Subject: Driverless strawberry harvester for our field trials

Hello,

We are a grower-funded research group. Pickers are getting scarce, and we want a driverless, diesel-electric strawberry harvester with sixteen picking robots, to run as an experiment on working farms. We would build six a year.

Our beds lie at 1.27 m pitch, with tops 300 mm (±25) above furrow floors 320 mm wide. Each bed has two rows 400 mm apart, with plants every 280 mm and the rows staggered by half that. Leaves reach 500 mm above the furrow. Ripe berries are 30 to 50 mm wide, weigh up to 50 g and hang within 250 mm of the plant's middle. Headlands are 10.5 m deep.

Allow each plant 10 seconds of picking and cover 1.2 ha in a 16-hour day on one tank. We will add our own packing deck on top later, up to 2 t, which will fetch the fruit; until then we pick short plots and empty by hand. Between fields we need 4.5 km/h, on loose sand and 3% slopes.

Keep it under 12.5 t without our deck. The shed door is 6.5 m wide and 6.2 m high. Between stations it travels by low loader, unbolted into loads no wider than 4.3 m.

It works outdoors in rain, from 0 to 45 °C, and should see fruit equally well by day and night. Whatever touches fruit must be food-safe and washable. People will be nearby: they must be able to stop it from either side and from a distance, and opening any access to the robots must stop them. We will change cameras and picking gear between seasons, so make that easy.

The budget is about $600,000 a machine. The builder is a steel fabricator and machine shop. Tube reaches them in 6 m lengths, and we can only pay for mould tooling on parts needed by the thousand.

Regards,
Field Robotics Group

## Design

**Sixteen robots over four beds**

Sixteen robots can work two beds with eight each, or four beds with four each. I space the robots 700 mm apart along a bed. Eight in line would add 2.8 m to a machine that is already 9.42 m over its end cameras, and the headland is 10.5 m. So it is four beds.

The wheels could run outside all four beds, 5.08 m apart, but that main frame would exceed the 4.3 m load width unless it were split. I straddle two beds on a 2.54 m track instead. A separate pick deck hangs under the body and reaches over one more bed on each side. The body is 3.12 m wide over its stop buttons. The deck is 5.80 m by 3.84 m and travels lengthwise.

**Rolling on while the robots stand still**

The 700 mm spacing is 2.5 plant spacings, which suits the staggered rows. Two robots on the same row stand 1,400 mm apart, five spacings, so each takes every second plant and steps 560 mm.

Stopping the whole vehicle at each plant would still cover about 1.35 ha on paper, but with some 4,700 starts a day and the robots waiting for the sway to die. Instead, each bed has its own carrier that slides 760 mm along the deck. With 10 s of picking and a 1 s leap, the vehicle creeps at 0.56/11 = 0.051 m/s and the carrier drifts back 0.51 m. Four separate carriers let each bed keep its own planting position.

A carrier with its robots is estimated at up to 200 kg, so 4 m/s² takes 800 N, and a 3% slope 59 N more. The rack drive gives 850 N at 0.8 m/s from a braked 750 W servo, and 2,500 N at peak. Rubber buffers stop the rollers at both ends.

**Moving over at the headland**

A machine this long has no room for a U-turn in 10.5 m. All four wheels steer ±100° about the tyre's middle, so it drives out, turns its wheels and moves 5.08 m sideways.

I size the drives for 14.5 t, the mass limit plus your deck. The generator end carries more, about 38 kN a wheel. Turning a standing tyre takes roughly 0.8 × 38 kN × 0.13 m = 4.0 kN m; the worm slewing drive gives 5. Sand at 15% and a 3% slope need 0.18 × 142 kN = 25.6 kN. Four hubs at 5 kN m on a 0.78 m radius give just that, at 1.5 m/s.

Each leg passes over the tyre and down its inner side, 56 mm clear of the rim. Above the hub's flange, its weakest section is the hub plate just under the column's foot. With 38 kN on the wheel and half of that pushing sideways at the ground, the moment is 19 × 0.98 + 38 × 0.165 = 24.9 kN m. On a section 289 mm wide, a 40 mm plate would see about 320 MPa, against a yield of about 345. So the plate is 60 mm thick, which brings it down to 144 MPa. The column stays within the edge of the plate above it, so the leg swings no wider.

**A frame from 6 m tube**

The top rails are S355 box tube, 150 × 200 × 8. Each has a 5.7 m middle length, joined to its end pieces over the wheels, where a pad above and the steering plate below lie across the joint. Mid-span stress with your deck is about 60 MPa.

At six machines a year, the frame is sawn tube and cut plate with two folded beams, drilled in jigs, welded and painted. The 3 mm skins are laser-cut, and only the corner skins are folded. Eight pads on the rails await the packing deck.

**A deck that lifts, slides out and can be changed**

Four screw jacks move the deck through 300 mm. At its lowest the claw tips reach 260 mm above the furrow floor. On your beds it works about 50 mm higher, where the tips come down to 310 mm and the bars that snap the stems, at 337 mm, clear a 325 mm bed top. Raised, the robots and the shroud's hem clear 500 mm leaves. The deck is estimated at 1.9 t; if it rests on one diagonal pair, each jack carries 9.3 kN of its 15.

A welded deck would be cheaper to join, but you will keep changing the picking gear. I use slotted aluminium profile, sawn, drilled and screwed. White panels and ten top-hung doors form the shroud. Unpinned from its jacks, the deck slides out sideways with 45 mm to spare at each end.

**Picking round a plant**

Sixteen industrial arms at even $25,000 each would take $400,000 of the budget. Each robot instead orbits its plant on a slewing ring, with a radial slide and a lift on ball screws. The claw wheel works from 80 to 280 mm from the plant's middle, with 200 mm of drop. Two hoops gather the leaves, and two cameras with their own lamps look down.

A single gripper would have to swing to the tub after every berry, up to a second each way. So a wheel of six claws indexes after each pick. Two steps on, an air cylinder pushes the berry into a cup, which empties into the tub through its floor gate. A 50 mm berry reaches 25 mm to each side, 8 mm past the scoops, and would rub a pad that stood 19 mm out. So the cylinder's pad and the cup stand 28 mm out, and the bar that snaps the stem 29 mm.

A spring shuts each claw: a 30 mm berry feels 11.6 N × 10/39 = 3 N, and a 50 mm one about 4.5 N. One actuator opens whichever claw is lowest. It needs about 38 N and has 60. The stem snaps under a fixed bar as the claw rises.

**How the robot parts are made**

The robot's base plates are laser-cut aluminium with seats and holes finished in a jig. Rail blocks, sliders and picking heads are milled.

The jaws are the one part that earns moulds: 12 × 16 × 6 = 1,152 a year. The frame is polycarbonate, parted in its middle plane, with tapered pegs and bosses. Food-grade silicone is pressed round its rib. The cup, at 96 a year, is printed in PETG.

**Power, leads and stopping**

A 60 kW generator feeds 650 V to wheels, steering and jacks. A converter with a buffer battery feeds 48 V to carriers and robots. The 350 l tank lasts 350/(60 × 0.27) = 21.6 h at full output.

Wheel leads pass down through the steering ring's bore. Each carrier's leads hang in a loop to its tubular spine and end in a socket at each robot. Because the orbit is limited to ±185°, power, data and air twist in the ring's bore, without a slip ring. That is 185° in 224 to 234 mm of lead, or up to 826° a metre; its life has to be worked out from the makers' torsion limits.

Four stop buttons, a radio stop and the door locks open the main contactors and dump the air. The brakes then close by their springs.

**Assembly and service**

Weld and paint the frame; fit the power plant, then the legs and wheels. Build the robots on a bench, hang them on the carriers and run these into the deck. Bring the deck in from the side and pin it to the jacks. Skins, masts and cables follow. A robot comes off together with its slewing ring after four M6 screws, once its leads are unplugged.

**Check against the brief**

*Size and mass.* Mass isn't shown: the estimated 11.4 t is only 9% under 12.5 t, so every piece and lead must be added up before release. The shed door, 6.5 by 6.2 m, is met: 5.80 m wide with the doors shut, and 5.50 m to the tallest antenna on its 4.72 m mast. Load width is met at 3.84 m of 4.3 m. The headland is met at 9.42 m of 10.5 m.

*Travel.* Speed is met at 5.4 km/h against 4.5. Pull on sand is still open: it has no reserve at 14.5 t, on a guessed 15%; to be tested, with stronger hubs if it falls short. There is no suspension, so rough ground twists the frame. If a wheel lifts, another can carry double, which takes the hub plate to 288 MPa against a yield of 335; frame, welds and slewing drives are to be calculated for that.

*Output.* Sixteen robots: met. The 16 hours are met, with 21.6 h in the tank. Coverage works out at 1.49 ha before the time lost at headlands, but picking within 10 s is to be tested. Four robots share each carrier and wait for the slowest. Neighbours each sweep about 450 mm with their axes 806 mm apart, so software must keep them from reaching toward each other. By hand, a 0.7 l tub is full after about seven large berries.

*Fruit and beds.* The 30 to 50 mm berries are met but for the widest: the claws close on them all, but a 50 mm one passes the parts beside the wheel with only 28 - 25 = 3 mm to spare. The scoops don't centre a berry sideways, so whether the robot grips the widest within 3 mm of their middle is to be tested; if not, those parts must stand further out. The 250 mm reach is met, except within 80 mm of the plant's middle and low down beside the tub, where the claw wheel would meet the tub's shelf. Uneven beds are missed: with the bars clear of a 325 mm top, the tips stay 5 mm above a 30 mm berry on a 275 mm one; the lift must reach lower. Grip and stem snapping are to be tested. The body clears the leaves, at 595 mm, but for an earthing chain over the middle furrow and a marker lamp at each end that hangs to 485 mm over a furrow. The wheels fit the 320 mm furrow on paper, at 278 mm; whether 21 mm a side covers tyre bulge and steering error is to be worked out. The shroud's hem, 400 mm up, drags through the leaves: missed for now. No guard hangs from the deck's side, as it would reach 350 mm past the furrow's middle, into the next bed's shoulder.

*Light and weather.* Equal light is missed for now: the middle of the deck is open to the sky until your packing deck covers it. Rain reaches the robots there too. Rain and 0 to 45 °C are to be tested.

*Hygiene.* The materials that grip and hold the fruit suit food, but the painted hoops, which may brush it, and washing the printed cup's layer lines are to be tested.

*Safety.* Stopping by radio and by opening a door is provided; to be proved on the machine. The four buttons sit 1.34 m in from the deck's sides, beside the steered wheels, so stopping from either side is missed for now. Hands can still reach under the hem and into the open middle of the deck, so stopping at every access is missed for now. Lidars stand only at the generator end, so driving the other way, as on every second pass, needs someone on the radio stop: driverless work is missed there for now.

*Changing gear.* Met by the screwed deck and the plug-in robots.

*Cost.* Not costed. The three-axis robots, the sawn and laser-cut parts and the single family of moulded parts serve it.

**To be done next**

Changes 1 to 4 aren't in the model that follows yet. They hold up its release.

1. Fit stop buttons on the deck's outer posts, and outdoor safety scanners at the body's four corners and along the deck's sides, looking over the leaves, to stop every drive before anyone is in reach, also beside the wheels, where turning tyres swing out. Work out their zones from the stopping distances.
2. Cover the deck's open middle with opaque hatches, slotted for the leads and locked like the doors, then test for equal light. The tubs over the inner beds are out of reach from the doors, so check that they can be emptied safely through the hatches.
3. End the shroud above the leaves, with soft dark strips below, food-safe and washable because they may brush fruit; locks and gas springs move up. Work out shorter springs that clear the locks, and how the strips close the gaps at the posts.
4. Give the lift a longer drop, with the stem bars left at their height, so that the claws reach fruit on a 275 mm bed while the bars clear a 325 mm one.
5. Price the machine against your $600,000.
6. May fruit within 80 mm of the plant's middle, or low beside the tub, be left to hand pickers? Reaching it needs a longer slide and a tub further out, where space is short.

design.py (build123d, millimetres) builds the pieces and their assembly, and ends with product, the parts list, where each made piece names the folder of its shop programs. Part 1 of 4:

FILE: design.py
import functools
import math

from build123d import *


# ---------------------------------------------------------------- sizes: chassis
LENGTH, WIDTH, TOP, HEM = 9000, 2950, 2130, 600  # the body, and the lower edge of its skins
SIDE, END = WIDTH / 2, LENGTH / 2
RAIL = (150, 200, 8)  # top rails and cross members: width, depth, wall
EAVE = TOP - RAIL[1]
SKIN, SKIN_EDGE, SKIN_GAP, SKIN_SCREW = 3, 20, 1, 5
SKIN_HIGH = EAVE - HEM
SKIN_ROWS = [SKIN_EDGE + k * (SKIN_HIGH - 2 * SKIN_EDGE) / 4 for k in range(5)]  # screw rows above the hem
SIDE_SEAM, END_SEAM, SEAM_SCREW = 3850, 790, 25
OPENING = 1965  # half the side opening that the deck passes through
CORNER_POST, SEAM_POST, SILL, LATH = (100, 100, 5), (100, 50, 5), (50, 100, 5), (40, 40, 5)
BAY_SILL, HANGER = (100, 100, 5), (50, 50, 4)
IN_SIDE, IN_END = SIDE - SKIN, END - SKIN
END_SPAN = 2 * END_SEAM - SEAM_POST[0]
CORNER_SPAN = IN_SIDE - CORNER_POST[0] - END_SEAM - SEAM_POST[0] / 2
SIDE_SPAN = IN_END - CORNER_POST[0] - SIDE_SEAM - SEAM_POST[0] / 2
ARCH_SPAN = SIDE_SEAM - SEAM_POST[0] / 2 - OPENING - LATH[0]
CROSS_SPAN = WIDTH - 2 * RAIL[0]
END_SCREWS, ARCH_SCREWS = (-500, 0, 500), (-600, 0, 600)  # along the sills and laths, from their middles
PORTAL, STATION = OPENING + RAIL[0] / 2, 250  # cross members: at the opening, and each side of a wheel
BRACE, BRACE_ANGLE, BRACE_Z = (40, 70, 4), 12, 1585
FLOOR, FLOOR_T = HEM + SILL[1], 12
BAY, BAY_HALF, TUNNEL, TUNNEL_HALF = (3690, 4440), 1360, (2110, 3686), 425
BEARERS = (-1100, -400, 400, 1100)
LID_SPLIT, LID_HALF, LID_SCREWS = 3100, 1320, (-1000, 0, 1000)
STEER_PAD, DECK_PAD, DECK_PADS = (150, 380, 25), (150, 280, 20), (600, 4130)
TIE_X, TIE_Z, TIE_PLATE = 1030, 2020, (160, 130, 12)
STRIP_X, STRIP_Z, STRIP, STRIP_SCREWS = 1385, 1965, (140, 25, 8), (-50, 0, 50)
BUTTON_Y, BUTTON_Z = 2090, 1400
LAMP_X = 1340

# ---------------------------------------------------------------- sizes: masts
MAST, MAST_X, MAST_Y, MAST_TOP = (90, 90, 4), 1310, 4375, 4720
MAST_FOOT, MAST_CHEEK, MAST_BOLTS = (150, 150, 8), (70, 270, 12), (70, 150, 230)
MAST_BASE = TOP + MAST_FOOT[2]
RADIO_Z, ROD_Z, EYE_Z = 2720, 4500, 4640
GNSS_PLATE, GNSS_XS = (340, 130, 10), (70, -95)

# ---------------------------------------------------------------- sizes: wheel corners
BED = 1270  # pitch of the beds; the vehicle straddles two and reaches over one more on each side
WHEEL_X, WHEEL_Y = BED, 2850
TYRE_R, TYRE_W, LUG_H, LUGS = 780, 270, 32, 26
RIM_R, SEAT_R, WELL_R, RIM_W, RIM_T = 585, 559, 535, 254, 6  # rim W10 x 44
ARCH_R, WINDOW, WINDOW_TOP = 810, 750, 1855
DISC_X, DISC_T, HUB_D, STUD_CIRCLE, STUDS = 54, 12, 200, 250, 10  # x runs inboard from the tyre's middle
HEAD_TOP, HEAD_T, HEAD_OUT, HEAD_IN, HEAD_W = 1760, 60, 170, 335, 420
COLUMN, COLUMN_X, COLUMN_FOOT = (150, 250, 10), 270, 980
HUB_PLATE_T, HUB_PLATE_R, HUB_PLATE_UP, MOTOR_D, HUB_BOLT_CIRCLE = 60, 175, 420, 220, 290
STEER_PLATE, SLEW_D, SLEW_CIRCLE, SLEW_BORE = (412, 650, 40), 340, 240, 100
SLEW_BOLTS = [(x, y) for x in (-110, 0, 110) for y in (-215, 215)]
SLEW_TOP = EAVE - STEER_PLATE[2]
STEER_RANGE = 100

# ---------------------------------------------------------------- sizes: power plant, all
GENERATOR, GENERATOR_Y = (2100, 620, 1100), 4020
BATTERY, BATTERY_X = (1100, 560, 520), 650
TANK, COMPRESSOR, TUNNEL_Y = (700, 1300, 480), (700, 1300, 560), 2900
CABINET, CABINET_X, CABINET_Y, CABINET_T, CABINET_LIP = (1100, 400, 1000), -700, 3800, 6, 60
CABINET_FEET = [(x, y) for x in (-450, 450) for y in (-120, -320)]
SKID, FILLER, EARTH_STUD, CABINET_EARTH = 8, (1150, 2300), (0, 4390), (505, 450)
TRUNK_X, TRUNK_Z, LANE = 450, EAVE - 20, 20  # the cables' lanes under the cross members
CABINET_GEAR = {  # width, height, depth, and the places on the back wall
    "Wheel inverter": (200, 280, 140, [(x, 765) for x in (-390, -130, 130, 390)]),
    "Servo drive rack": (340, 200, 180, [(-320, 450)]),
    "Rail converter": (340, 200, 140, [(320, 450)]),
    "Main contactor": (90, 120, 110, [(-60, 450), (60, 450)]),
    "Vehicle computer": (300, 160, 100, [(-320, 180)]),
    "Fuse block": (90, 120, 90, [(-107, 180), (107, 180)]),
    "Safety relay": (90, 120, 110, [(0, 180)]),
    "Network switch": (300, 120, 60, [(320, 180)])}

# ---------------------------------------------------------------- sizes: pick deck and shroud
DECK_TOP, DECK_HALF, SHROUD_HEM = 1380, 2880, 400
BEAM, STILE, SLOT, SLOT_DEEP, SLOT_TAP, CORE = 80, 40, 8.2, 10, 10, 6.8  # slotted profiles of the 40 series
BAY_PITCH = 1240
BEAM_YS = [k * BAY_PITCH for k in (-1.5, -0.5, 0.5, 1.5)]
DECK_END, DECK_UNDER = BEAM_YS[-1] + BEAM / 2, DECK_TOP - BEAM
POST_X, WALL_POST_X = DECK_HALF - BEAM / 2, 1440
DOOR_GAP, DOOR_AJAR, PANEL_T, DOOR_STOP_Z = 5, 7, 8, 90
DOOR_HIGH = DECK_UNDER - DOOR_GAP - SHROUD_HEM
SIDE_DOOR, END_DOOR = BAY_PITCH - BEAM - 2 * DOOR_GAP, POST_X - WALL_POST_X - BEAM - 2 * DOOR_GAP
END_DOOR_X = (POST_X + WALL_POST_X) / 2
HINGE_IN, LEAF_T, DOOR_RANGE = 55, 6, 90
STRUT_FOOT, STRUT_HEAD, BALL_UP, BALL_D, ARMATURE_T = -720, -245, 12, 16, 5  # the gas spring's balls, from the hinge pin
LID_X, LID_BOLTS, LID_RAIL_BOLTS = 1500, (1600, 2700), (-450, 450)
WALL_SCREWS = (-1000, 0, 1000)
WALL_ROWS = (120, 500)
JACK_X, JACK_Y, JACK_EYE, DECK_RANGE = 1280, 790, 1520, (-50, 250)
JACK_PLATE, JACK_BOLTS = (290, 300, 20), [(x, y) for x in (-22, 22) for y in (-68, 68)]
WEB_BEAM, WEB_T = (80, 200), 6
LIFT_BEAM = (100, 100, 5)

# ---------------------------------------------------------------- sizes: carriers, all
CARRIER_XS = [k * BED for k in (-1.5, -0.5, 0.5, 1.5)]
TRACK, TRACK_X, TRACK_BOLT = (80, 50, 8), 150, 136
TRACK_UNDER, TRACK_END = DECK_UNDER - TRACK[0], BEAM_YS[-1] - 5
TRACK_YS = [y - math.copysign(STILE / 2, y) for y in BEAM_YS]
ROLLER_D, ROLLER_Y, CARRIER_RUN, BUFFER_D = 62.5, 700, 380, 40
BUFFER_Y = ROLLER_Y + CARRIER_RUN + (ROLLER_D + BUFFER_D) / 2
SPINE_D, SPINE_WALL, SPINE_L = 160, 3, 2400
SOCKET_D, SOCKET_L, SOCKET_IN = 34, 30, 12
BRACKET, BRACKET_T, BRACKET_Z = (192, 120, 90), 8, 1200
MODULE, PINION_TEETH, RING_TEETH, FACE_W, BACKLASH = 2, 18, 90, 20, 0.2
PINION_DROP = 34  # from a servo's flange to the far face of its pinion
SHAFT_D, KEY_W, KEYWAY = 14, 5, 9.3  # 14 h7 with a key to DIN 6885; the keyway's floor from the axis
RACK_L, RACK_BACK, RACK_PITCH_X, RACK_SCREWS = 880, 8, 15, range(-390, 391, 130)
RACK_SEAT, MESH_SET = (30, 12), 2  # the bar under the rack; how far the drive plate shifts to set the backlash
SPINE_Z = TRACK_UNDER - PINION_DROP - RACK_SEAT[1] - SPINE_D / 2
SERVO_BOLTS = [(x, y) for x in (-29, 29) for y in (-29, 29)]
ROBOT_X, ROBOT_YS, ROBOT_Z = 200, (-1050, -350, 350, 1050), 780

# ---------------------------------------------------------------- sizes: picking robot, all
# Its frame: z is the orbit axis, 0 on top of the base; x points away from the plant.
RING_H, RING_BORE, RING_RACE, RING_IN_CIRCLE, RING_OUT_CIRCLE, RING_TOP = 24, 70, 130, 100, 152, 30
ORBIT_T, ORBIT_RANGE, ORBIT_ARMS = 6, 185, (0, 120, 240)
MESH = MODULE * (PINION_TEETH + RING_TEETH) / 2
GUARD_R, GUARD_D, GUARD_WALL, GUARD_ARC = 330, 25, 1.5, 359.8
CHAIN_R, BRANCH_Y, BRANCH_T = 285, 34, 6
BASE, BASE_T = (-320, 350, -125, 126), 10
RAIL_Y, RAIL_Z, RAIL_PITCH, GUIDE_D = 72, -32, 76, 12
BLOCK, BLOCK_SCREWS, ROD_SEAT = (15, 104, 44), (-26, 26), 9
REACH, RADIAL_RUN, LIFT_RUN = 180, 100, 200  # the claw wheel from the orbit axis; half its radial travel; its drop
SLIDER = (110, 106, 55)
BLOCK_XS = (REACH - RADIAL_RUN - SLIDER[0] / 2, REACH + RADIAL_RUN + SLIDER[0] / 2)  # the faces that stop the slider
PLATE_T, SLIDER_UNDER = 8, -66
PLATE_UNDER = SLIDER_UNDER - PLATE_T
GUIDE_X, SCREW_Y, BUSH_D, BUSH_L, PILOT = 45, 150, 21, 57, 22
FOOT_Z = PLATE_UNDER - BUSH_L - LIFT_RUN
MOTOR_BOLTS = [(-16.3, -16.3), (16.3, 16.3)]  # 40 mm servo flange
HEAD_Z, HEAD_H, GEARMOTOR, GEARMOTOR_Y, GEARMOTOR_BOLTS = -100, 24, 42, 22, (40, 100)
AXLE_Z = HEAD_Z - HEAD_H - GEARMOTOR / 2
OPENER, STEM_BAR, STEM_D, HEAD_EAR = (31, 32), (45, 100), 6, 104
CLAWS, HUB_T, HUB_Y, HUB_R, HUB_SCREWS = 6, 6, -6, 74, (-5, 5)
PIVOT_A, PIVOT_R, PEG_ARM, PEG_D, SPRING_ARM, LUG_W, JAW_OPEN = 17, 62, 12, 4, 10, 8, 28
BERRY_R, CAGE, SCOOP_R, SCOOP_T, SCOOP_W, TIP_R = 101, 26, 25, 3, 34, 125  # a shut claw pinches any berry wider than its cage
EJECTOR_X, EJECTOR_H, EJECTOR_RUN = round(BERRY_R * math.sin(math.radians(2 * 360 / CLAWS)), 1), 14, 60  # two steps after the pick
EJECTOR_Y = 31  # a 50 mm berry reaches 25 mm to each side of the wheel's middle; pad, cup and stem bar stay clear of it
EJECTOR_SCREWS = [(-9, 40), (9, 75)]
PEG_RUN = PEG_ARM * math.sin(math.radians(JAW_OPEN))
PLUNGER_R, PLUNGER_T = 58, 3
SPRING_D, SPRING_WIRE, SPRING_COILS, SPRING_FREE, SPRING_L = 7.6, 0.9, 14, 33.5, 2 * PIVOT_A - LUG_W  # 3 to 4.5 N on the fruit
RIB_END = (-9.3, -61)
CUP, CUP_X, CUP_Y, CUP_TOP, CUP_WALL, CUP_RUN = (92, 88, 60), 86, -72, -125, 2.5, 150
CUP_SLIDE, CUP_SCREW_Z, GATE_AT = (150, 60), -130, (21, -96)
BUCKET, BUCKET_AT, SHELF_Z, SHELF_T = (104, 100, 80), (REACH + RADIAL_RUN + CUP_X, CUP_Y), -350, 6  # under the lowered cup, over the furrow
BUCKET_POST, BUCKET_POST_R, BUCKET_POST_ANGLE = (25, 25, 2), 495, -40  # outside the robot's swing, and clear of the next carrier
BUCKET_POST_AT = tuple(Vector(BUCKET_POST_R, 0).rotate(Axis.Z, BUCKET_POST_ANGLE))[:2]
CASE, CASE_X, CASE_WALL, CARD_XS = (90, 130, 120), -245, 3, (-18, 24)
CASE_ENTRY, LID_ENTRY = (90, 30), (70, 50)  # the slots of the cable grommets
CASE_PORTS = [(x, y) for x in (-39, 39) for y in (-59, 59)]
BOARD_T, CONTROL_BOARD, LAMP_BOARD, LAMP_SCREWS, LENS_D = 1.6, (122, 119.4), (110, 40), (-17, 17), 20
LENS_HOLE, LAMP_PLUG = LENS_D + 1, (-12, 14)
CAMERAS, CAMERA_H, CAMERA_SCREWS = [(-100, -105), (20, -105)], 55, (-12, 12)
VALVES_AT, VALVES, VALVE_SCREWS = (-125, 5), (-30, -10, 10, 30), (-20, 20)
POLE_X, POLE_D, POLE_L, TONG_PIVOT, TONG_Z, TONG_OPEN = -180, 16, 362, (-150, 12), -403, 50
HOOP_PATH = [(12, 0, 0), (62, 0, 0), (108, 63, 0), (195, 63, 0), (230, 4, 0)]
STEM_PATH = [(0, 0, 0), (0, 0, -109), (0, -68, -109), (-100, -68, -109), (-100, -130, -109)]

# ---------------------------------------------------------------- materials and finishes
S355, S235, STAINLESS = "structural steel S355", "mild steel S235", "stainless steel 304"
PLATE_ALU, SHEET_ALU, PROFILE_ALU = "aluminium 6061-T6", "aluminium 5052-H32", "aluminium 6063-T6"
CREAM, WHITE, BLACK, GREY = "#dccca2 paint", "#eeeeea paint", "black paint", "#777d86 paint"
POWER, SIGNAL, DATA, AIR, HIGH_VOLTS = "yellow rubber", "black rubber", "#2465c8 rubber", "#7fb5d8 rubber", "orange rubber"
EARTH, FUEL = "#7aa82a rubber", "#3a3a3a rubber"
ALU, BRIGHT, ZINC = "aluminium", "stainless steel", "zinc steel"
PITCH = {3: 0.5, 4: 0.7, 5: 0.8, 6: 1, 8: 1.25, 10: 1.5, 12: 1.75, 16: 2, 20: 2.5}
CLEAR = {3: 3.4, 4: 4.5, 5: 5.5, 6: 6.6, 8: 9, 10: 11, 12: 13.5, 16: 17.5, 20: 22}
BOND, BEARING_SEAT = 0.02, 22.02  # the play that retaining compound fills; 22 G7
WIRE_PLAY, SET_SCREW = 0.1, (4, 6)  # a bent wire slides into its hole, and a set screw holds it
UP, DOWN, EAST, WEST, NORTH, SOUTH = (0, 0, 1), (0, 0, -1), (1, 0, 0), (-1, 0, 0), (0, 1, 0), (0, -1, 0)
BOTH = (-1, 1)
STANDING = (Align.CENTER, Align.CENTER, Align.MIN)

# ---------------------------------------------------------------- the list of pieces, and their common features
PIECES, MAKERS, FEATURES = {}, {}, {}
features = []  # the holes, threads and bends of the piece that is being built


def listed(name, build, entry):
    """Enters a piece in the list. It is built once, and keeps its holes for the drill and its threads for the product."""
    @functools.cache
    def make():
        features.clear()
        part = build()
        FEATURES[name] = make.features = list(features)
        return part
    PIECES[name], MAKERS[name], make.piece = entry, make, name
    return make


def title(build):
    return build.__name__.removeprefix("make_").replace("_", " ").capitalize()


def made(material, finish, **more):
    return lambda build: listed(title(build), build, {"folder": build.__name__.removeprefix("make_"), "material": material, "finish": finish, **more})


def bought(sold_as, grams, finish, **more):
    return lambda build: listed(title(build), build, {"bought": sold_as, "grams": grams, "finish": finish, **more})


def block(xs, ys, zs, mode=Mode.ADD):
    with Locations((sum(xs) / 2, sum(ys) / 2, sum(zs) / 2)):
        Box(abs(xs[1] - xs[0]), abs(ys[1] - ys[0]), abs(zs[1] - zs[0]), mode=mode)


def barrel(points, way, d, length, mode=Mode.ADD):
    """A cylinder from each point along the way."""
    with Locations(*[Plane(p, z_dir=way).location for p in points]):
        Cylinder(d / 2, length, align=STANDING, mode=mode)


def hollow(points, way, d, length):
    barrel(points, way, d, length, Mode.SUBTRACT)


def note(kind, points, way, d, depth, **more):
    features.extend({"kind": kind, "at": tuple(p), "way": way, "d": d, "depth": depth, **more} for p in points)


def drilled(points, way, d, depth, kind="drill"):
    """Through holes; kind "ream" for a fit, "pocket" for one with a flat floor."""
    hollow(points, way, d, depth)
    note(kind, points, way, d, depth)


def tapped(points, way, m, depth, blind=False, pitch=None):
    """Tapped holes. A blind one is drilled three pitches deeper, and ends in the drill's point."""
    pitch = pitch or PITCH[m]
    hollow(points, way, m, depth)
    if blind:
        core = round(m - pitch + 0.01, 1)
        hollow(points, way, core, depth + 3 * pitch)
        with Locations(*[Plane(Vector(p) + Vector(way) * (depth + 3 * pitch), z_dir=way).location for p in points]):
            Cone(core / 2, 0, 0.3 * core, align=STANDING, mode=Mode.SUBTRACT)
    note("tap", points, way, m, depth, pitch=pitch, blind=blind)


def sunk(points, way, m, depth):
    """Through holes with the countersink of an ISO 10642 head."""
    hollow(points, way, CLEAR[m], depth)
    with Locations(*[Plane(p, z_dir=way).location for p in points]):
        Cone(1.12 * m, m / 2, 0.62 * m, align=STANDING, mode=Mode.SUBTRACT)
    note("sink", points, way, CLEAR[m], depth, head=round(2.24 * m, 2))


def stud(points, way, m, length, pitch=None):
    barrel(points, way, m, length)
    note("stud", points, way, m, length, pitch=pitch or PITCH[m])


def on(points, z=0):
    return [(x, y, z) for x, y in points]


def circle_of(d, count, start=0):
    return [(d / 2 * math.cos(a := math.radians(start + 360 * k / count)), d / 2 * math.sin(a)) for k in range(count)]


def box_section(w, h, wall):
    with BuildSketch() as s:
        RectangleRounded(w, h, 2 * wall)
        RectangleRounded(w - 2 * wall, h - 2 * wall, wall, mode=Mode.SUBTRACT)
    return s.sketch


def outline(points, radius=0):
    with BuildSketch() as s:
        turn = sum(a[0] * b[1] - b[0] * a[1] for a, b in zip(points, points[1:] + points[:1]))
        Polygon(*(points if turn > 0 else points[::-1]), align=None)
        if radius:
            fillet(s.vertices(), radius)
    return s.sketch


def folded(points, t, r):
    """The section of a sheet folded at right angles. The points are its outer corners; the metal lies to their left."""
    features.append({"kind": "fold", "points": points, "t": t, "r": r})
    ways = [(Vector(b) - Vector(a)).normalized() for a, b in zip(points, points[1:])]
    left = [Vector(-w.Y, w.X) * t for w in ways]
    inner = [Vector(p) + shift for p, shift in zip(points, [left[0], *(a + b for a, b in zip(left, left[1:])), left[-1]])]
    with BuildSketch() as s:
        Polygon(*points, *[(p.X, p.Y) for p in inner[::-1]], align=None)
        for corners, radius in ((inner[1:-1], r), (points[1:-1], r + t)):
            fillet([v for v in s.vertices() if any((Vector(v) - Vector(c)).length < 1e-3 for c in corners)], radius)
    return s.sketch


def bent_wire(path, d, r):
    features.append({"kind": "wire", "path": path, "d": d, "r": r})
    with BuildPart() as p:
        with BuildLine() as line:
            FilletPolyline(*path, radius=r)
        with BuildSketch(Plane(path[0], z_dir=Vector(path[1]) - Vector(path[0]))):
            Circle(d / 2)
        sweep(path=line.line)
    return p.part


def gear_outline(teeth):
    """Involute teeth of 20 degrees, one of them centred on +x."""
    pitch_r, alpha = MODULE * teeth / 2, math.radians(20)
    base_r, root_r, tip_r = pitch_r * math.cos(alpha), pitch_r - 1.25 * MODULE, pitch_r + MODULE
    involute = lambda a: math.tan(a) - a
    half = lambda r: (math.pi * MODULE - BACKLASH) / 4 / pitch_r + involute(alpha) - involute(math.acos(min(base_r / r, 1)))
    low = max(base_r, root_r)
    with BuildSketch() as s:
        with BuildLine():
            for k in range(teeth):
                spot = lambda r, side, k=k: Vector(r, 0).rotate(Axis.Z, math.degrees(2 * math.pi * k / teeth + side * half(r)))
                for side in BOTH:
                    ThreePointArc(spot(low, side), spot((low + tip_r) / 2, side), spot(tip_r, side))
                    if low > root_r:
                        Line(spot(root_r, side), spot(low, side))
                Line(spot(tip_r, -1), spot(tip_r, 1))
                Line(spot(root_r, 1), spot(root_r, -1, k + 1))
        make_face()
    return s.sketch


# ---------------------------------------------------------------- standard screws, nuts and bearings
def screw(kind, m, length):
    """The name of a standard screw, which is entered in the list on first use. It bears at z = 0, and its shank points to -z."""
    def build():
        with BuildPart() as p:
            barrel([(0, 0, 0)], DOWN, m, length)
            if kind == "Hexagon bolt":
                with BuildSketch():
                    RegularPolygon({12: 18, 16: 24, 20: 30}[m] / 2, 6, major_radius=False)
                extrude(amount=0.625 * m)
                return p.part
            if kind == "Cap screw":
                high, key = m, round(0.78 * m)
                Cylinder({3: 5.5, 4: 7, 5: 8.5, 6: 10, 8: 13, 10: 16, 12: 18, 16: 24}[m] / 2, high, align=STANDING)
            elif kind == "Button screw":
                high, key = 0.55 * m, round(0.65 * m)
                Cylinder(0.875 * m, 0.1 * m, align=STANDING)
                with Locations((0, 0, 0.1 * m)):
                    Cone(0.875 * m, 0.45 * m, 0.45 * m, align=STANDING)
            elif kind == "Set screw":
                high, key = 0, m / 2
                chamfer(p.edges().sort_by(Axis.Z)[0], 0.12 * m)
            else:
                high, key = 0, round(0.65 * m)
                with Locations((0, 0, -0.62 * m)):
                    Cone(m / 2, 1.12 * m, 0.62 * m, align=STANDING)
            with BuildSketch(Plane.XY.offset(high)):
                RegularPolygon(key / 2, 6, major_radius=False)
            extrude(amount=-0.4 * m, mode=Mode.SUBTRACT)
        return p.part
    name = f"{kind} M{m}x{length}" + " with thread lock" * (length <= 2.5 * m)  # too short to keep its preload by its stretch
    standard = {"Cap screw": "ISO4762", "Button screw": "ISO7380", "Sunk screw": "ISO10642", "Set screw": "ISO4026", "Hexagon bolt": "ISO4017"}[kind]
    if name not in PIECES:
        listed(name, build, {"bought": f"{standard} M{m}x{length}", "finish": BRIGHT if m <= 8 else ZINC})
    return name


def nut(m):
    def build():
        with BuildPart() as p:
            with BuildSketch():
                RegularPolygon({12: 18, 16: 24, 20: 30}[m] / 2, 6, major_radius=False)
                Circle(m / 2, mode=Mode.SUBTRACT)
            extrude(amount={12: 10.8, 16: 14.8, 20: 18}[m])
        return p.part
    name = f"Nut M{m}"
    if name not in PIECES:
        listed(name, build, {"bought": f"ISO4032 M{m}", "finish": ZINC})
    return name


def sleeve(outer, bore, length):
    with BuildPart() as p:
        with BuildSketch():
            Circle(outer / 2)
            Circle(bore / 2, mode=Mode.SUBTRACT)
        extrude(amount=length)
    return p.part


listed("Screw bearing", lambda: sleeve(PILOT, 8, 7), {"bought": "BEARING 608"})  # the sealed stainless kind


def grommet(long, wide):
    """Snaps into a slot in 3 mm sheet, which lies over z = 0."""
    # Its membrane, which grips and seals each lead, is drawn as one opening
    with BuildPart() as p:
        for grow, z, high in ((3, -3, 3), (0, 0, 3), (1.5, 3, 2)):
            with BuildSketch(Plane.XY.offset(z)):
                SlotOverall(long + grow, wide + grow)
                SlotOverall(long - 6, wide - 6, mode=Mode.SUBTRACT)
            extrude(amount=high)
    return p.part


# ================================================================ frame
# A tube's z runs along it, from its middle; y is upright when it lies, and +x is the face under the skin.
ROWS = [z - SKIN_HIGH / 2 for z in SKIN_ROWS]
CORNER_MID = END_SEAM + SEAM_POST[0] / 2 + CORNER_SPAN / 2
SIDE_MID = SIDE_SEAM + SEAM_POST[0] / 2 + SIDE_SPAN / 2
ARCH_MID = OPENING + LATH[0] + ARCH_SPAN / 2
LID_EDGE = END - RAIL[0] + 35


def tube(section, length, skin_screws=(), height=0):
    with BuildPart() as p:
        extrude(box_section(*section), length / 2, both=True)
        if skin_screws:
            tapped([(section[0] / 2, height, z) for z in skin_screws], WEST, SKIN_SCREW, section[2])
    return p.part


def mitred_rail(length, sides=BOTH):
    with BuildPart() as p:
        extrude(box_section(*RAIL), length / 2, both=True)
        for side in sides:
            split(bisect_by=Plane((RAIL[0] / 2, 0, side * length / 2), z_dir=(1, 0, -side)))
    return p.part


@made(S355, CREAM)
def make_top_rail():
    # Tube comes 6 m long, so each rail is spliced over the wheels, and the seam is ground flush
    return tube(RAIL, 2 * WHEEL_Y)


@made(S355, CREAM)
def make_top_rail_end():
    return mitred_rail(END - WHEEL_Y, [1])


@made(S355, CREAM)
def make_end_rail():
    middle = TOP - RAIL[1] / 2
    with BuildPart() as p:
        add(mitred_rail(WIDTH))
        tapped([(RAIL[0] / 2, STRIP_Z - middle, side * STRIP_X + s) for side in BOTH for s in STRIP_SCREWS[::2]], WEST, 8, RAIL[2])
        tapped([(RAIL[0] / 2, 30, 0)], WEST, 12, RAIL[2])
        tapped([(LID_EDGE - END + RAIL[0] / 2, RAIL[1] / 2, z) for z in LID_SCREWS], SOUTH, SKIN_SCREW, RAIL[2])
    return p.part


@made(S355, CREAM)
def make_cross_member():
    with BuildPart() as p:
        add(tube(RAIL, CROSS_SPAN))
        tapped([(side * SEAM_SCREW, RAIL[1] / 2, z) for side in BOTH for z in LID_SCREWS], SOUTH, SKIN_SCREW, RAIL[2])
    return p.part


@made(S355, CREAM)
def make_web_beam():
    wide, high = WEB_BEAM
    with BuildPart() as p:
        extrude(folded([(wide, high / 2), (0, high / 2), (0, -high / 2), (wide, -high / 2)], WEB_T, 14), CROSS_SPAN / 2, both=True)
        hollow([(0, 0, 280 * k) for k in range(-4, 5)], EAST, 100, WEB_T)
    return p.part


@made(S355, CREAM)
def make_corner_post():
    with BuildPart() as p:
        add(tube(CORNER_POST, SKIN_HIGH, ROWS[::2]))
        tapped([(0, CORNER_POST[1] / 2, z) for z in ROWS[::2]], SOUTH, SKIN_SCREW, CORNER_POST[2])
    return p.part


@made(S355, CREAM)
def make_seam_post():
    wide, deep, wall = SEAM_POST
    with BuildPart() as p:
        add(tube((deep, wide, wall), SKIN_HIGH))
        tapped([(deep / 2, side * SEAM_SCREW, z) for side in BOTH for z in ROWS], WEST, SKIN_SCREW, wall)
    return p.part


@made(S355, CREAM)
def make_arch_post():
    return tube(LATH, SKIN_HIGH, ROWS)


@made(S355, CREAM)
def make_end_sill():
    return tube(SILL, END_SPAN, END_SCREWS, SKIN_EDGE - SILL[1] / 2)


@made(S355, CREAM)
def make_corner_sill():
    with BuildPart() as p:
        add(tube(SILL, CORNER_SPAN, [0], SKIN_EDGE - SILL[1] / 2))
        tapped([(0, -SILL[1] / 2, CORNER_MID - LAMP_X)], NORTH, 8, SILL[2])
    return p.part


@made(S355, CREAM)
def make_side_sill():
    return tube(SILL, SIDE_SPAN, [0], SKIN_EDGE - SILL[1] / 2)


@made(S355, CREAM)
def make_end_lath():
    return tube(LATH, END_SPAN, END_SCREWS)


@made(S355, CREAM)
def make_corner_lath():
    return tube(LATH, CORNER_SPAN, [0])


@made(S355, CREAM)
def make_side_lath():
    return tube(LATH, SIDE_SPAN, [0])


@made(S355, CREAM)
def make_arch_lath():
    return tube(LATH, ARCH_SPAN, ARCH_SCREWS)


BEARER_YS = (SIDE_SEAM + BAY_SILL[0] / 2, IN_END - SILL[0])
TUNNEL_YS = (OPENING + 80, SIDE_SEAM - BAY_SILL[0] / 2)
BRACE_RUN = 2 * (IN_SIDE - LATH[0])


@made(S355, CREAM)
def make_bay_sill():
    with BuildPart() as p:
        add(tube(BAY_SILL, 2 * (IN_SIDE - SEAM_POST[1])))
        tapped([(0, -BAY_SILL[1] / 2, 0)], NORTH, 8, BAY_SILL[2])
    return p.part


@made(S355, CREAM)
def make_floor_bearer():
    return tube(SILL, BEARER_YS[1] - BEARER_YS[0])


@made(S355, CREAM)
def make_tunnel_sill():
    return tube(SILL, TUNNEL_YS[1] - TUNNEL_YS[0])


@made(S355, CREAM)
def make_hanger():
    return tube(HANGER, EAVE - FLOOR)


BRACE_L = BRACE_RUN / math.cos(math.radians(BRACE_ANGLE))


@made(S355, CREAM)
def make_portal_brace():
    """The diagonal between two arch posts; both ends are cut plumb."""
    with BuildPart() as p:
        add(tube(BRACE, BRACE_L + 100))
        for side in BOTH:
            split(bisect_by=Plane((0, 0, side * BRACE_L / 2), z_dir=Vector(0, 0, -side).rotate(Axis.X, -BRACE_ANGLE)))
    return p.part


@made(S355, CREAM)
def make_steering_plate():
    wide, long, t = STEER_PLATE
    with BuildPart() as p:
        with BuildSketch():
            with Locations((WHEEL_X - IN_SIDE + LATH[0] + 1 + wide / 2, 0)):
                RectangleRounded(wide, long, 20)
            Circle(SLEW_BORE / 2, mode=Mode.SUBTRACT)
        extrude(amount=t)
        tapped(on(SLEW_BOLTS), UP, 16, t)
    return p.part


@made(S355, CREAM)
def make_jack_plate():
    with BuildPart() as p:
        with BuildSketch():
            RectangleRounded(*JACK_PLATE[:2], 15)
            Circle(41, mode=Mode.SUBTRACT)
        extrude(amount=JACK_PLATE[2])
        tapped(on(JACK_BOLTS, JACK_PLATE[2]), DOWN, 12, JACK_PLATE[2])
    return p.part


def plate(size, radius, holes=(), d=0):
    with BuildPart() as p:
        with BuildSketch():
            RectangleRounded(*size[:2], radius)
            if holes:
                with Locations(*holes):
                    Circle(d / 2, mode=Mode.SUBTRACT)
        extrude(amount=size[2])
    return p.part


@made(S355, CREAM)
def make_steering_pad():
    return plate(STEER_PAD, 10)


@made(S355, CREAM)
def make_deck_pad():
    return plate(DECK_PAD, 10)


@made(S355, CREAM)
def make_tie_plate():
    return plate(TIE_PLATE, 8)


def feet(size):
    """The four bolts in the skid of a machine."""
    return [(a * (size[0] / 2 - 30), b * (size[1] / 2 - 30)) for a in BOTH for b in BOTH]


GENERATOR_BOLTS = [(x, GENERATOR_Y + y) for x, y in feet(GENERATOR)]
BATTERY_BOLTS = [(BATTERY_X + x, GENERATOR_Y + y) for x, y in feet(BATTERY)]
CABINET_BOLTS = [(CABINET_X + x, CABINET_Y - y) for x, y in CABINET_FEET]
TUNNEL_BOLTS = [(x, TUNNEL_Y + y) for x, y in feet(TANK)]


def floor_plate(half, ys, bolts):
    with BuildPart() as p:
        with BuildSketch():
            RectangleRounded(2 * half, ys[1] - ys[0], 10)
        extrude(amount=FLOOR_T)
        tapped([(x, y - sum(ys) / 2, FLOOR_T) for x, y in bolts], DOWN, 12, FLOOR_T)
    return p.part


@made(S355, CREAM)
def make_bay_floor():
    return floor_plate(BAY_HALF, BAY, GENERATOR_BOLTS + BATTERY_BOLTS + CABINET_BOLTS + [EARTH_STUD])


@made(S355, CREAM)
def make_tunnel_floor():
    return floor_plate(TUNNEL_HALF - 10, TUNNEL, TUNNEL_BOLTS)


# ================================================================ skins and lids
SKIN_HOLE, PANEL_HOLE = SKIN_SCREW + 1.5, 7.5
CORNER_END, CORNER_SIDE = SIDE - END_SEAM - SKIN_GAP, END - SIDE_SEAM - SKIN_GAP
POST_IN = SKIN + CORNER_POST[0] / 2
CORNER_END_HOLES = [(POST_IN, z) for z in ROWS[::2]] + [(SIDE - CORNER_MID, z) for z in ROWS[::4]] + [(SIDE - END_SEAM - SEAM_SCREW, z) for z in ROWS]
CORNER_SIDE_HOLES = [(POST_IN, z) for z in ROWS[::2]] + [(END - SIDE_MID, z) for z in ROWS[::4]] + [(END - SIDE_SEAM - SEAM_SCREW, z) for z in ROWS]
END_SKIN_HOLES = [(side * (END_SEAM - SEAM_SCREW), z) for side in BOTH for z in ROWS] + [(x, z) for x in END_SCREWS for z in ROWS[::4]]
ARCH_HOLES = [(y, HEM + z) for y in (OPENING + LATH[0] / 2, SIDE_SEAM - SEAM_SCREW) for z in SKIN_ROWS] + [(ARCH_MID + y, EAVE - SKIN_EDGE) for y in ARCH_SCREWS]
BAY_LID_HOLES = [(x, y) for x in LID_SCREWS for y in (LID_SPLIT + SEAM_SCREW, LID_EDGE)]
TUNNEL_LID_HOLES = [(x, y) for x in LID_SCREWS for y in (PORTAL + SEAM_SCREW, LID_SPLIT - SEAM_SCREW)]
LID_CABLE = (MAST_X - 50, END - 330)
FILLER_SCREWS = [(FILLER[0], FILLER[1] + y) for y in (-42, 42)]


@made(S235, CREAM)
def make_corner_skin():
    with BuildPart() as p:
        extrude(folded([(0, CORNER_SIDE), (0, 0), (CORNER_END, 0)], SKIN, 4), SKIN_HIGH / 2 - SKIN_GAP, both=True)
        hollow([(x, 0, z) for x, z in CORNER_END_HOLES], NORTH, SKIN_HOLE, SKIN)
        hollow([(0, y, z) for y, z in CORNER_SIDE_HOLES], EAST, SKIN_HOLE, SKIN)
    return p.part


@made(S235, CREAM)
def make_end_skin():
    return plate((2 * (END_SEAM - SKIN_GAP), SKIN_HIGH - 2 * SKIN_GAP, SKIN), 2, END_SKIN_HOLES, SKIN_HOLE)


@made(S235, CREAM)
def make_arch_skin():
    """About the wheel's axle; x points to the vehicle's end. The leg swings through the window over the arch."""
    low, high = HEM + SKIN_GAP - TYRE_R, EAVE - SKIN_GAP - TYRE_R
    with BuildPart() as p:
        with BuildSketch():
            add(outline([(OPENING - WHEEL_Y, low), (SIDE_SEAM - SKIN_GAP - WHEEL_Y, low), (SIDE_SEAM - SKIN_GAP - WHEEL_Y, high), (OPENING - WHEEL_Y, high)], 2))
            Circle(ARCH_R, mode=Mode.SUBTRACT)
            RectangleRounded(WINDOW, 2 * (WINDOW_TOP - TYRE_R), 6, mode=Mode.SUBTRACT)
            with Locations(*[(y - WHEEL_Y, z - TYRE_R) for y, z in ARCH_HOLES]):
                Circle(SKIN_HOLE / 2, mode=Mode.SUBTRACT)
            with Locations((BUTTON_Y - WHEEL_Y, BUTTON_Z - TYRE_R)):
                Circle(CLEAR[20] / 2, mode=Mode.SUBTRACT)
        extrude(amount=SKIN)
    return p.part


@made(S235, CREAM)
def make_bay_lid():
    back, front, notch = LID_SPLIT + SKIN_GAP, LID_EDGE + 20, MAST_X - 110
    half = [(LID_HALF, back), (LID_HALF, MAST_Y - 90), (notch, MAST_Y - 90), (notch, front)]
    with BuildPart() as p:
        with BuildSketch():
            add(outline([(x, y - LID_SPLIT) for x, y in half + [(-x, y) for x, y in half[::-1]]], 6))
            with Locations(*[(x, y - LID_SPLIT) for x, y in BAY_LID_HOLES]):
                Circle(SKIN_HOLE / 2, mode=Mode.SUBTRACT)
            with Locations(*[(side * LID_CABLE[0], LID_CABLE[1] - LID_SPLIT) for side in BOTH]):
                SlotOverall(*LID_ENTRY, mode=Mode.SUBTRACT)
            with GridLocations(50, 0, 21, 1):  # exhaust and warm air leave here, where no rain falls on cabinet or battery
                with Locations((0, 350)):
                    SlotOverall(400, 25, rotation=90, mode=Mode.SUBTRACT)
        extrude(amount=SKIN)
    return p.part


@bought("membrane cable grommet with strain relief, for a slot 70 x 50", 22, "black rubber", material="TPE")
def make_lid_grommet():
    return grommet(*LID_ENTRY)


TUNNEL_LID_Y = (PORTAL + LID_SPLIT) / 2


@made(S235, CREAM)
def make_tunnel_lid():
    """Over the tank, the large hole takes the filler; over the compressor, it lets air in."""
    with BuildPart() as p:
        add(plate((2 * LID_HALF, LID_SPLIT - PORTAL - 2 * SKIN_GAP, SKIN), 6, [(x, y - TUNNEL_LID_Y) for x, y in TUNNEL_LID_HOLES + FILLER_SCREWS], SKIN_HOLE))
        hollow([(FILLER[0], FILLER[1] - TUNNEL_LID_Y, 0)], UP, 62, SKIN)
    return p.part


@bought("fuel filler 60 with vented cap and hose tail", 350, BLACK)
def make_fuel_filler():
    with BuildPart() as p:
        barrel([(0, 0, 0)], DOWN, 100, 8)
        barrel([(0, 0, 12)], DOWN, 60, 70)
        tapped([(0, y - FILLER[1], 0) for _, y in FILLER_SCREWS], DOWN, SKIN_SCREW, 8)
    return p.part


@made(S235, CREAM)
def make_sensor_strip():
    with BuildPart() as p:
        add(plate(STRIP, 3, [(x, 0) for x in STRIP_SCREWS[::2]], CLEAR[8]))
        tapped([(0, 0, STRIP[2])], DOWN, 8, STRIP[2])
    return p.part


# ================================================================ fittings on the body
TIE_RING = "forged lashing ring 8 t with weld-on keeper"


@bought(TIE_RING, 600, CREAM, material=S355)
def make_tie_keeper():
    with BuildPart() as p:
        with BuildSketch(Plane.YZ):
            with Locations((0, 9)):
                Rectangle(64, 18)
            with Locations((0, 18)):
                Circle(26)
            Rectangle(80, 40, align=(Align.CENTER, Align.MAX), mode=Mode.SUBTRACT)
            with Locations((0, 18)):
                Circle(12.3, mode=Mode.SUBTRACT)
        extrude(amount=30, both=True)
    return p.part


@bought(TIE_RING, 1500, CREAM, material=S355)
def make_tie_ring():
    with BuildPart() as p:
        with BuildLine(Plane.XY.offset(18)) as line:
            FilletPolyline((0, 0), (55, 0), (55, -85), radius=20)
            CenterArc((0, -85), 55, 0, -180)
            FilletPolyline((-55, -85), (-55, 0), (0, 0), radius=20)
        with BuildSketch(Plane((0, 0, 18), z_dir=EAST)):
            Circle(12)
        sweep(path=line.line)
    return p.part


@bought("dome camera on wall arm, 24 V 8 W", 1400, "white plastic")
def make_dome_camera():
    """Its z points out of the wall, y up."""
    with BuildPart() as p:
        with BuildSketch():
            RectangleRounded(90, 110, 15)
        extrude(amount=35)
        stud([(0, 0, 0)], DOWN, 12, 14)
        barrel([(0, 15, 35)], UP, 44, 70)
        with BuildSketch(Plane.XY.offset(140)):
            add(outline([(0, 55), (35, 52), (60, 30), (68, -5), (72, -55), (50, -55), (50, -110), (30, -130), (0, -132)]))
        revolve(axis=Axis((0, 0, 140), NORTH))
    return p.part


@bought("3D lidar on tilted foot, 24 V 10 W", 1100, "white plastic")
def make_corner_lidar():
    with BuildPart() as p:
        barrel([(0, 0, 0)], UP, 24, 90)
        stud([(0, 0, 0)], DOWN, 8, 8)
        barrel([(0, -10, 105)], (0, 0.87, 0.5), 104, 76)
    return p.part


@bought("red LED marker lamp 24 V 3 W", 250, "#ff3a22 plastic")
def make_marker_lamp():
    with BuildPart() as p:
        barrel([(0, 0, 0)], DOWN, 76, 115)
        fillet(p.edges().sort_by(Axis.Z)[0], 25)
        stud([(0, 0, 0)], UP, 8, 12)
    return p.part


STOP_BUTTON = "lit emergency stop button, two channels, 24 V, in guard collar"


@bought(STOP_BUTTON, 350, CREAM)
def make_stop_button_collar():
    with BuildPart() as p:
        Cylinder(48, 55, align=STANDING)
        stud([(0, 0, 0)], DOWN, 20, 28)
        hollow([(0, 0, 30)], UP, 24, 25)
    return p.part


@bought(STOP_BUTTON, 40, "#ff3a22 plastic")
def make_stop_button():
    with BuildPart() as p:
        barrel([(0, 0, 60)], UP, 66, 24)
        fillet(p.edges().sort_by(Axis.Z)[-1], 16)
        barrel([(0, 0, 30)], UP, 23.9, 30)
    return p.part


@bought("earthing chain 6 mm with eye bolt M8", 650, ZINC)
def make_earthing_chain():
    pitch, slopes = 33, [10] * 5 + [20] * 6 + [30] * 6 + [45, 60] + [90] * 6
    with BuildPart() as p:
        barrel([(0, 0, 0)], DOWN, 18, 14)
        stud([(0, 0, 0)], UP, 8, 12)
        tip = Vector(0, 0, -12)
        for k, slope in enumerate(slopes):
            way = Vector(0, 0, -1).rotate(Axis.Y, -slope)
            with BuildSketch(Plane(tip + way * pitch / 2, x_dir=way, z_dir=NORTH if k % 2 else way.cross(Vector(NORTH)))):
                SlotOverall(pitch + 7, 20)
                SlotOverall(pitch - 5, 8, mode=Mode.SUBTRACT)
            extrude(amount=2.9, both=True)
            tip += way * pitch
    return p.part


# ================================================================ masts
WHIP_X = 1130


@made(S355, CREAM)
def make_mast_post():
    """Its +y faces the vehicle's end."""
    side, wall = MAST[0], MAST[2]
    with BuildPart() as p:
        extrude(box_section(*MAST), MAST_TOP - MAST_BASE)
        drilled([(0, side / 2, z) for z in MAST_BOLTS], SOUTH, CLEAR[12], side)
        tapped([(0, side / 2, z - MAST_BASE) for z in (RADIO_Z, EYE_Z)], SOUTH, 8, wall)
        tapped([(0, -side / 2, ROD_Z - MAST_BASE)], NORTH, 8, wall)
        tapped([(-side / 2, 0, ROD_Z - MAST_BASE)], EAST, 8, wall)
    return p.part


@made(S355, CREAM)
def make_mast_bar():
    with BuildPart() as p:
        add(tube(MAST, 2 * MAST_X - MAST[0]))
        tapped([(0, MAST[1] / 2, -WHIP_X)], SOUTH, 8, MAST[2])
    return p.part


@made(S355, CREAM)
def make_mast_cap():
    with BuildPart() as p:
        add(plate((MAST[0] - 2, MAST[1] - 2, 6), 7))
        tapped([(0, 0, 6)], DOWN, 8, 6)
    return p.part


@made(S355, CREAM)
def make_mast_foot():
    return plate(MAST_FOOT, 10)


@made(S355, CREAM)
def make_mast_cheek():
    return plate(MAST_CHEEK, 2, [(0, z - MAST_CHEEK[1] / 2) for z in MAST_BOLTS], CLEAR[12])


@made(S355, CREAM)
def make_antenna_plate():
    with BuildPart() as p:
        add(plate(GNSS_PLATE, 12))
        tapped([(x, 0, GNSS_PLATE[2]) for x in GNSS_XS], DOWN, 8, GNSS_PLATE[2])
    return p.part


@bought("RTK satellite antenna with stud M8", 600, "white plastic")
def make_satellite_antenna():
    with BuildPart() as p:
        Cylinder(80, 70, align=STANDING)
        fillet(p.edges().sort_by(Axis.Z)[-1], 40)
        stud([(0, 0, 0)], DOWN, 8, GNSS_PLATE[2] - 0.5)
        barrel([(70, 0, 18)], EAST, 20, 45)
    return p.part


@bought("inertial sensor in sealed case, 24 V 2 W", 300, "#c9c9c4 plastic")
def make_inertial_sensor():
    with BuildPart() as p:
        add(plate((110, 90, 45), 12))
        stud([(0, 0, 0)], DOWN, 8, GNSS_PLATE[2] - 0.5)
    return p.part


@bought("outdoor wireless access point, 24 V 6 W", 450, "white plastic")
def make_round_radio():
    with BuildPart() as p:
        barrel([(0, 0, 8)], UP, 190, 36)
        fillet(p.edges().sort_by(Axis.Z)[-1], 28)
        barrel([(0, 0, 0)], UP, 60, 8)
        stud([(0, 0, 0)], DOWN, 8, 12)
    return p.part


@bought("row camera in ribbed case, 24 V 4 W", 500, "#2a2c2e plastic")
def make_mast_camera():
    with BuildPart() as p:
        block((-28, 28), (-70, 110), (0, 45))
        with Locations(*[(0, -45 + 25 * k, 45) for k in range(4)]):
            Box(60, 8, 12, mode=Mode.SUBTRACT)
        barrel([(0, -70, 22)], SOUTH, 18, 45)
        stud([(0, 0, 0)], DOWN, 8, 12)
    return p.part


def side_antenna(d, high):
    """A rod on a clamp block. Its z points out of the post, y up."""
    with BuildPart() as p:
        block((-32, 32), (-90, 90), (0, 30))
        barrel([(0, -70, 26 + d / 2)], NORTH, d, high + 70)
        stud([(0, 0, 0)], DOWN, 8, 12)
    return p.part


@bought("rod antenna 2.4 GHz with clamp", 400, "white plastic")
def make_rod_antenna():
    return side_antenna(26, 660)


@bought("rod antenna 900 MHz with clamp", 1200, "#d5d6d2 plastic")
def make_long_antenna():
    return side_antenna(56, 1000)


@bought("whip antenna 450 MHz", 120, BRIGHT)
def make_whip_antenna():
    with BuildPart() as p:
        barrel([(0, 0, 0)], UP, 28, 40)
        barrel([(0, 0, 0)], UP, 5, 640)
        barrel([(0, 0, 190), (0, 0, 440)], UP, 14, 32)
        stud([(0, 0, 0)], DOWN, 8, 10)
    return p.part


@bought("stop radio antenna on stalk", 250, "black plastic")
def make_stop_radio_antenna():
    with BuildPart() as p:
        barrel([(0, 0, 270)], UP, 70, 85)
        fillet(p.edges().sort_by(Axis.Z)[-1], 25)
        barrel([(0, 0, 0)], UP, 40, 40)
        barrel([(0, 0, 0)], UP, 12, 270)
        stud([(0, 0, 0)], DOWN, 8, 10)
    return p.part


MAST_CABLE = 12


@bought("cable tie 9 x 530, black", 8, "black plastic", material="PA6", flexible=True)
def make_cable_tie():
    """Round a mast tube and the cable on its +x face."""
    half = MAST[0] / 2
    with BuildPart() as p:
        with BuildSketch():
            for grow, mode in ((1.5, Mode.ADD), (0, Mode.SUBTRACT)):
                RectangleRounded(MAST[0] + 2 * grow, MAST[1] + 2 * grow, 2 * MAST[2] + grow, mode=mode)
                with Locations((half, 0)):
                    RectangleRounded(2 * (MAST_CABLE + 1 + grow), 2 * MAST_CABLE + 2 * grow, 6 + grow, mode=mode)
        extrude(amount=4.5, both=True)
    return p.part


# ================================================================ wheel corner
# Its frame: z is the steering axis, 0 on the ground; x points inboard. Hub, wheel and tyre have their z along the axle, inboard.
SLEW_DRIVE = "enclosed worm slewing drive 62:1 with planetary gearbox 28:1, braked servo motor 2.5 kW and absolute encoder"
HUB_DRIVE = "electric wheel drive: motor 10 kW with resolver, brake 120 N m, planetary gearbox 100:1, taper roller bearings"
WHEEL = "row-crop wheel W10 x 44 with tyre 270/70 R44"
HUB_PLATE_X = COLUMN_X - COLUMN[0] / 2 - HUB_PLATE_T
HUB_BOLTS = circle_of(HUB_BOLT_CIRCLE, 8, 22.5)


@bought(SLEW_DRIVE, 62000, CREAM)
def make_steering_drive():
    high = SLEW_TOP - HEAD_TOP
    with BuildPart() as p:
        with BuildSketch(Plane.XY.offset(high - 24)):
            RectangleRounded(280, 490, 25)
            with Locations(*SLEW_BOLTS):
                Circle(CLEAR[16] / 2, mode=Mode.SUBTRACT)
        extrude(amount=24)
        barrel([(0, 0, 40)], UP, SLEW_D, high - 64)
        barrel([(190, -170, 62)], NORTH, 96, 340)
        barrel([(190, 170, 66)], NORTH, 110, 110)
        block((140, 240), (280, 470), (16, 116))
        hollow([(0, 0, 0)], UP, SLEW_D, 40)
        hollow([(0, 0, 40)], UP, 260.2, 55)
        hollow([(0, 0, 0)], UP, SLEW_BORE, high)
    return p.part


@bought(SLEW_DRIVE, 24000, CREAM)
def make_steering_ring():
    with BuildPart() as p:
        barrel([(0, 0, 0)], UP, SLEW_D - 10, 39.9)
        barrel([(0, 0, 0)], UP, 260, 94.9)
        hollow([(0, 0, 0)], UP, SLEW_BORE, 95)
        tapped(on(circle_of(SLEW_CIRCLE, 8, 22.5)), UP, 16, 32)
    return p.part


def head_outline(inset):
    return outline([(inset - HEAD_OUT, inset - HEAD_W / 2), (HEAD_IN + 10 - inset, inset - HEAD_W / 2), (HEAD_IN + 10 - inset, HEAD_W / 2 - inset), (inset - HEAD_OUT, HEAD_W / 2 - inset)], 30)


@made(S355, CREAM)
def make_leg_head():
    with BuildPart() as p:
        with BuildSketch():
            add(head_outline(0))
            Circle(SLEW_BORE / 2, mode=Mode.SUBTRACT)
        extrude(amount=HEAD_T)
        drilled(on(circle_of(SLEW_CIRCLE, 8, 22.5), HEAD_T), DOWN, CLEAR[16], HEAD_T)
    return p.part


@made(S355, CREAM)
def make_leg_yoke():
    """Its opening clears the ring's bolts, and leads the cables to the column."""
    with BuildPart() as p:
        with BuildSketch():
            add(head_outline(-10))
            Circle(SLEW_CIRCLE / 2 + 22, mode=Mode.SUBTRACT)
            SlotCenterPoint((COLUMN_X / 2 - 10, 0), (0, 0), 120, mode=Mode.SUBTRACT)
        extrude(amount=HEAD_T)
    return p.part


@made(S355, CREAM)
def make_leg_column():
    return tube(COLUMN, HEAD_TOP - 2 * HEAD_T - COLUMN_FOOT)


@made(S355, CREAM)
def make_hub_plate():
    neck = COLUMN[1] / 2 - 25
    with BuildPart() as p:
        with BuildSketch():
            Circle(HUB_PLATE_R + 10)
            add(outline([(-HUB_PLATE_R, 50), (HUB_PLATE_R, 50), (neck, HUB_PLATE_UP), (-neck, HUB_PLATE_UP)], 20))
            Circle(MOTOR_D / 2 + 1.5, mode=Mode.SUBTRACT)
        extrude(amount=HUB_PLATE_T)
        drilled(on(HUB_BOLTS, HUB_PLATE_T), DOWN, CLEAR[16], HUB_PLATE_T)
    return p.part


@bought(HUB_DRIVE, 115000, "#3b3e42 paint")
def make_wheel_motor():
    with BuildPart() as p:
        barrel([(0, 0, HUB_PLATE_X - 24)], UP, 330, 24)
        barrel([(0, 0, HUB_PLATE_X)], UP, MOTOR_D, 290)
        barrel([(0, 0, HUB_PLATE_X + 290)], UP, 170, 55)
        barrel([(0, 0, -60)], UP, 150, HUB_PLATE_X + 60)
        tapped(on(HUB_BOLTS, HUB_PLATE_X), DOWN, 16, 24)
    return p.part


@bought(HUB_DRIVE, 48000, CREAM)
def make_wheel_hub():
    with BuildPart() as p:
        barrel([(0, 0, -130)], UP, HUB_D, HUB_PLATE_X - 24.1 + 130)
        chamfer(p.edges().sort_by(Axis.Z)[0], 8)
        barrel([(0, 0, -142)], UP, 110, 12)
        barrel(on(circle_of(150, 8), -138), UP, 16, 8)
        barrel([(0, 0, DISC_X + DISC_T)], UP, STUD_CIRCLE + 44, 24)
        stud(on(circle_of(STUD_CIRCLE, STUDS), DISC_X + DISC_T), DOWN, 16, 36)
        hollow([(0, 0, -60.1)], UP, 150.1, 200)
    return p.part

@bought(WHEEL, 135000, WHITE, material=S355)
def make_wheel_rim():
    bead, inner, well = RIM_W / 2, SEAT_R - RIM_T, WELL_R - RIM_T
    section = [(RIM_R, -bead - 12), (RIM_R, -bead), (SEAT_R, -bead), (SEAT_R, -60), (WELL_R, -30), (WELL_R, 80), (SEAT_R, 100), (SEAT_R, bead), (RIM_R, bead), (RIM_R, bead + 12), (inner + 10, bead + 10), (inner, bead),
               (inner, 103), (well, 83), (well, DISC_X + DISC_T), (HUB_D / 2 + 0.25, DISC_X + DISC_T), (HUB_D / 2 + 0.25, DISC_X), (well, DISC_X), (well, -32), (inner, -62), (inner, -bead), (inner + 10, -bead - 10)]
    with BuildPart() as p:
        with BuildSketch(Plane.XZ):
            add(outline(section))
        revolve(axis=Axis.Z)
        hollow(on(circle_of(STUD_CIRCLE, STUDS), DISC_X), UP, CLEAR[16], DISC_T)
        barrel([(0, well + 2, -5)], (0, -0.7, -0.7), 12, 45)  # valve
    return p.part


@bought(WHEEL, 72000, "#232323 rubber", material="rubber NR")
def make_tyre():
    crown, half, bead = TYRE_R - LUG_H, TYRE_W / 2, RIM_W / 2
    with BuildPart() as lug:
        with BuildSketch(Plane.YZ.offset(crown - 60)):
            add(outline([(-75, -12), (-40, -12), (65, half - 40), (70, half - 12), (25, half - 12), (22, half - 32)]))
        extrude(amount=LUG_H + 65)
        Cylinder(TYRE_R, 2 * TYRE_W, rotation=(0, 0, 180), mode=Mode.INTERSECT)
    with BuildPart() as p:
        with BuildSketch(Plane.XZ):
            with BuildLine():
                for side in BOTH:
                    Polyline((SEAT_R, 0), (SEAT_R, side * bead), (RIM_R + 2, side * bead))
                    ThreePointArc((RIM_R + 2, side * bead), (655, side * (half + 3)), (crown - 22, side * (half - 9)))
                    Polyline((crown - 22, side * (half - 9)), (crown, side * 65), (crown, 0))
            make_face()
        revolve(axis=Axis.Z)
        with PolarLocations(0, LUGS):
            add(lug.part)
        with PolarLocations(0, LUGS, 180 / LUGS):
            add(mirror(lug.part, Plane.XY, mode=Mode.PRIVATE))
        hollow([(0, 0, 22 - bead)], UP, 2 * (crown - 45), RIM_W - 44)
    return p.part


# ================================================================ power plant
def skid(size):
    add(plate((*size[:2], SKID), 10, feet(size), CLEAR[12]))


@bought("diesel generator set 60 kW, 650 V DC, with breaker, radiator, silencer, tail pipe and rubber mounts", 1150000, "#3d4a3f paint")
def make_generator():
    long, wide, high = GENERATOR
    with BuildPart() as p:
        skid(GENERATOR)
        block((80 - long / 2, long / 2 - 80), (-wide / 2, wide / 2), (SKID, 140))
        block((-350, 620), (-230, 230), (140, 760))
        block((-280, 560), (-130, 130), (760, 880))
        barrel([(-950, 0, 400)], EAST, 530, 600)
        block((-900, -520), (-180, 180), (600, 860))
        barrel([(620, 0, 600)], EAST, 460, 160)
        block((760, long / 2 - 90), (-wide / 2, wide / 2), (140, high))
        barrel([(-300, 110, 970)], EAST, 220, 800)
        barrel([(-200, 110, 970)], SOUTH, 70, 640)
        barrel([(-200, -530, 925)], UP, 80, TOP - FLOOR - FLOOR_T - 945)  # the tail pipe ends under the lid's slots
    return p.part


@bought("lithium iron phosphate battery 48 V 1000 Ah with protection, thermistors and fuse", 430000, "#33373c paint")
def make_battery():
    long, wide, high = BATTERY
    with BuildPart() as p:
        skid(BATTERY)
        block((70 - long / 2, long / 2 - 70), (-wide / 2, wide / 2), (SKID, high))
        barrel([(-400, y, high) for y in (-60, 60)], UP, 40, 30)
    return p.part


@bought("aluminium diesel tank 350 l, filled", 340000, ALU)
def make_fuel_tank():
    wide, long, high = TANK
    with BuildPart() as p:
        block((-wide / 2, wide / 2), (70 - long / 2, long / 2 - 70), (5, high))
        fillet(p.edges().filter_by(Axis.Y), 60)
        skid(TANK)
        barrel([(200, -450, high)], UP, 80, 50)
    return p.part


@bought("air compressor 48 V 4 kW, 6 bar, on a 150 l receiver with dryer, relief valve and dump valve", 160000, "#2f4f8a paint")
def make_air_compressor():
    _, long, high = COMPRESSOR
    with BuildPart() as p:
        barrel([(-130, 70 - long / 2, 205)], NORTH, 400, long - 140)
        fillet(p.edges().filter_by(GeomType.CIRCLE), 120)
        skid(COMPRESSOR)
        barrel([(210, -500, 123)], NORTH, 240, 450)
        block((90, 330), (-50, 350), (SKID, high - 120))
        barrel([(210, 150, high - 120)], UP, 26, 20)  # cable gland
    return p.part


CABINET_LIP_SCREWS = [(x, z) for x in (-450, 450) for z in (42, CABINET[2] - 42)]
CABINET_RISER, CABINET_ENTRY = 260, (1000, 90)  # from the back wall to the cables' slot, and its size


def gear_screws(piece):
    _, high, _, places = CABINET_GEAR[piece]
    return [(x, z + side * (high / 2 + 12)) for x, z in places for side in BOTH]
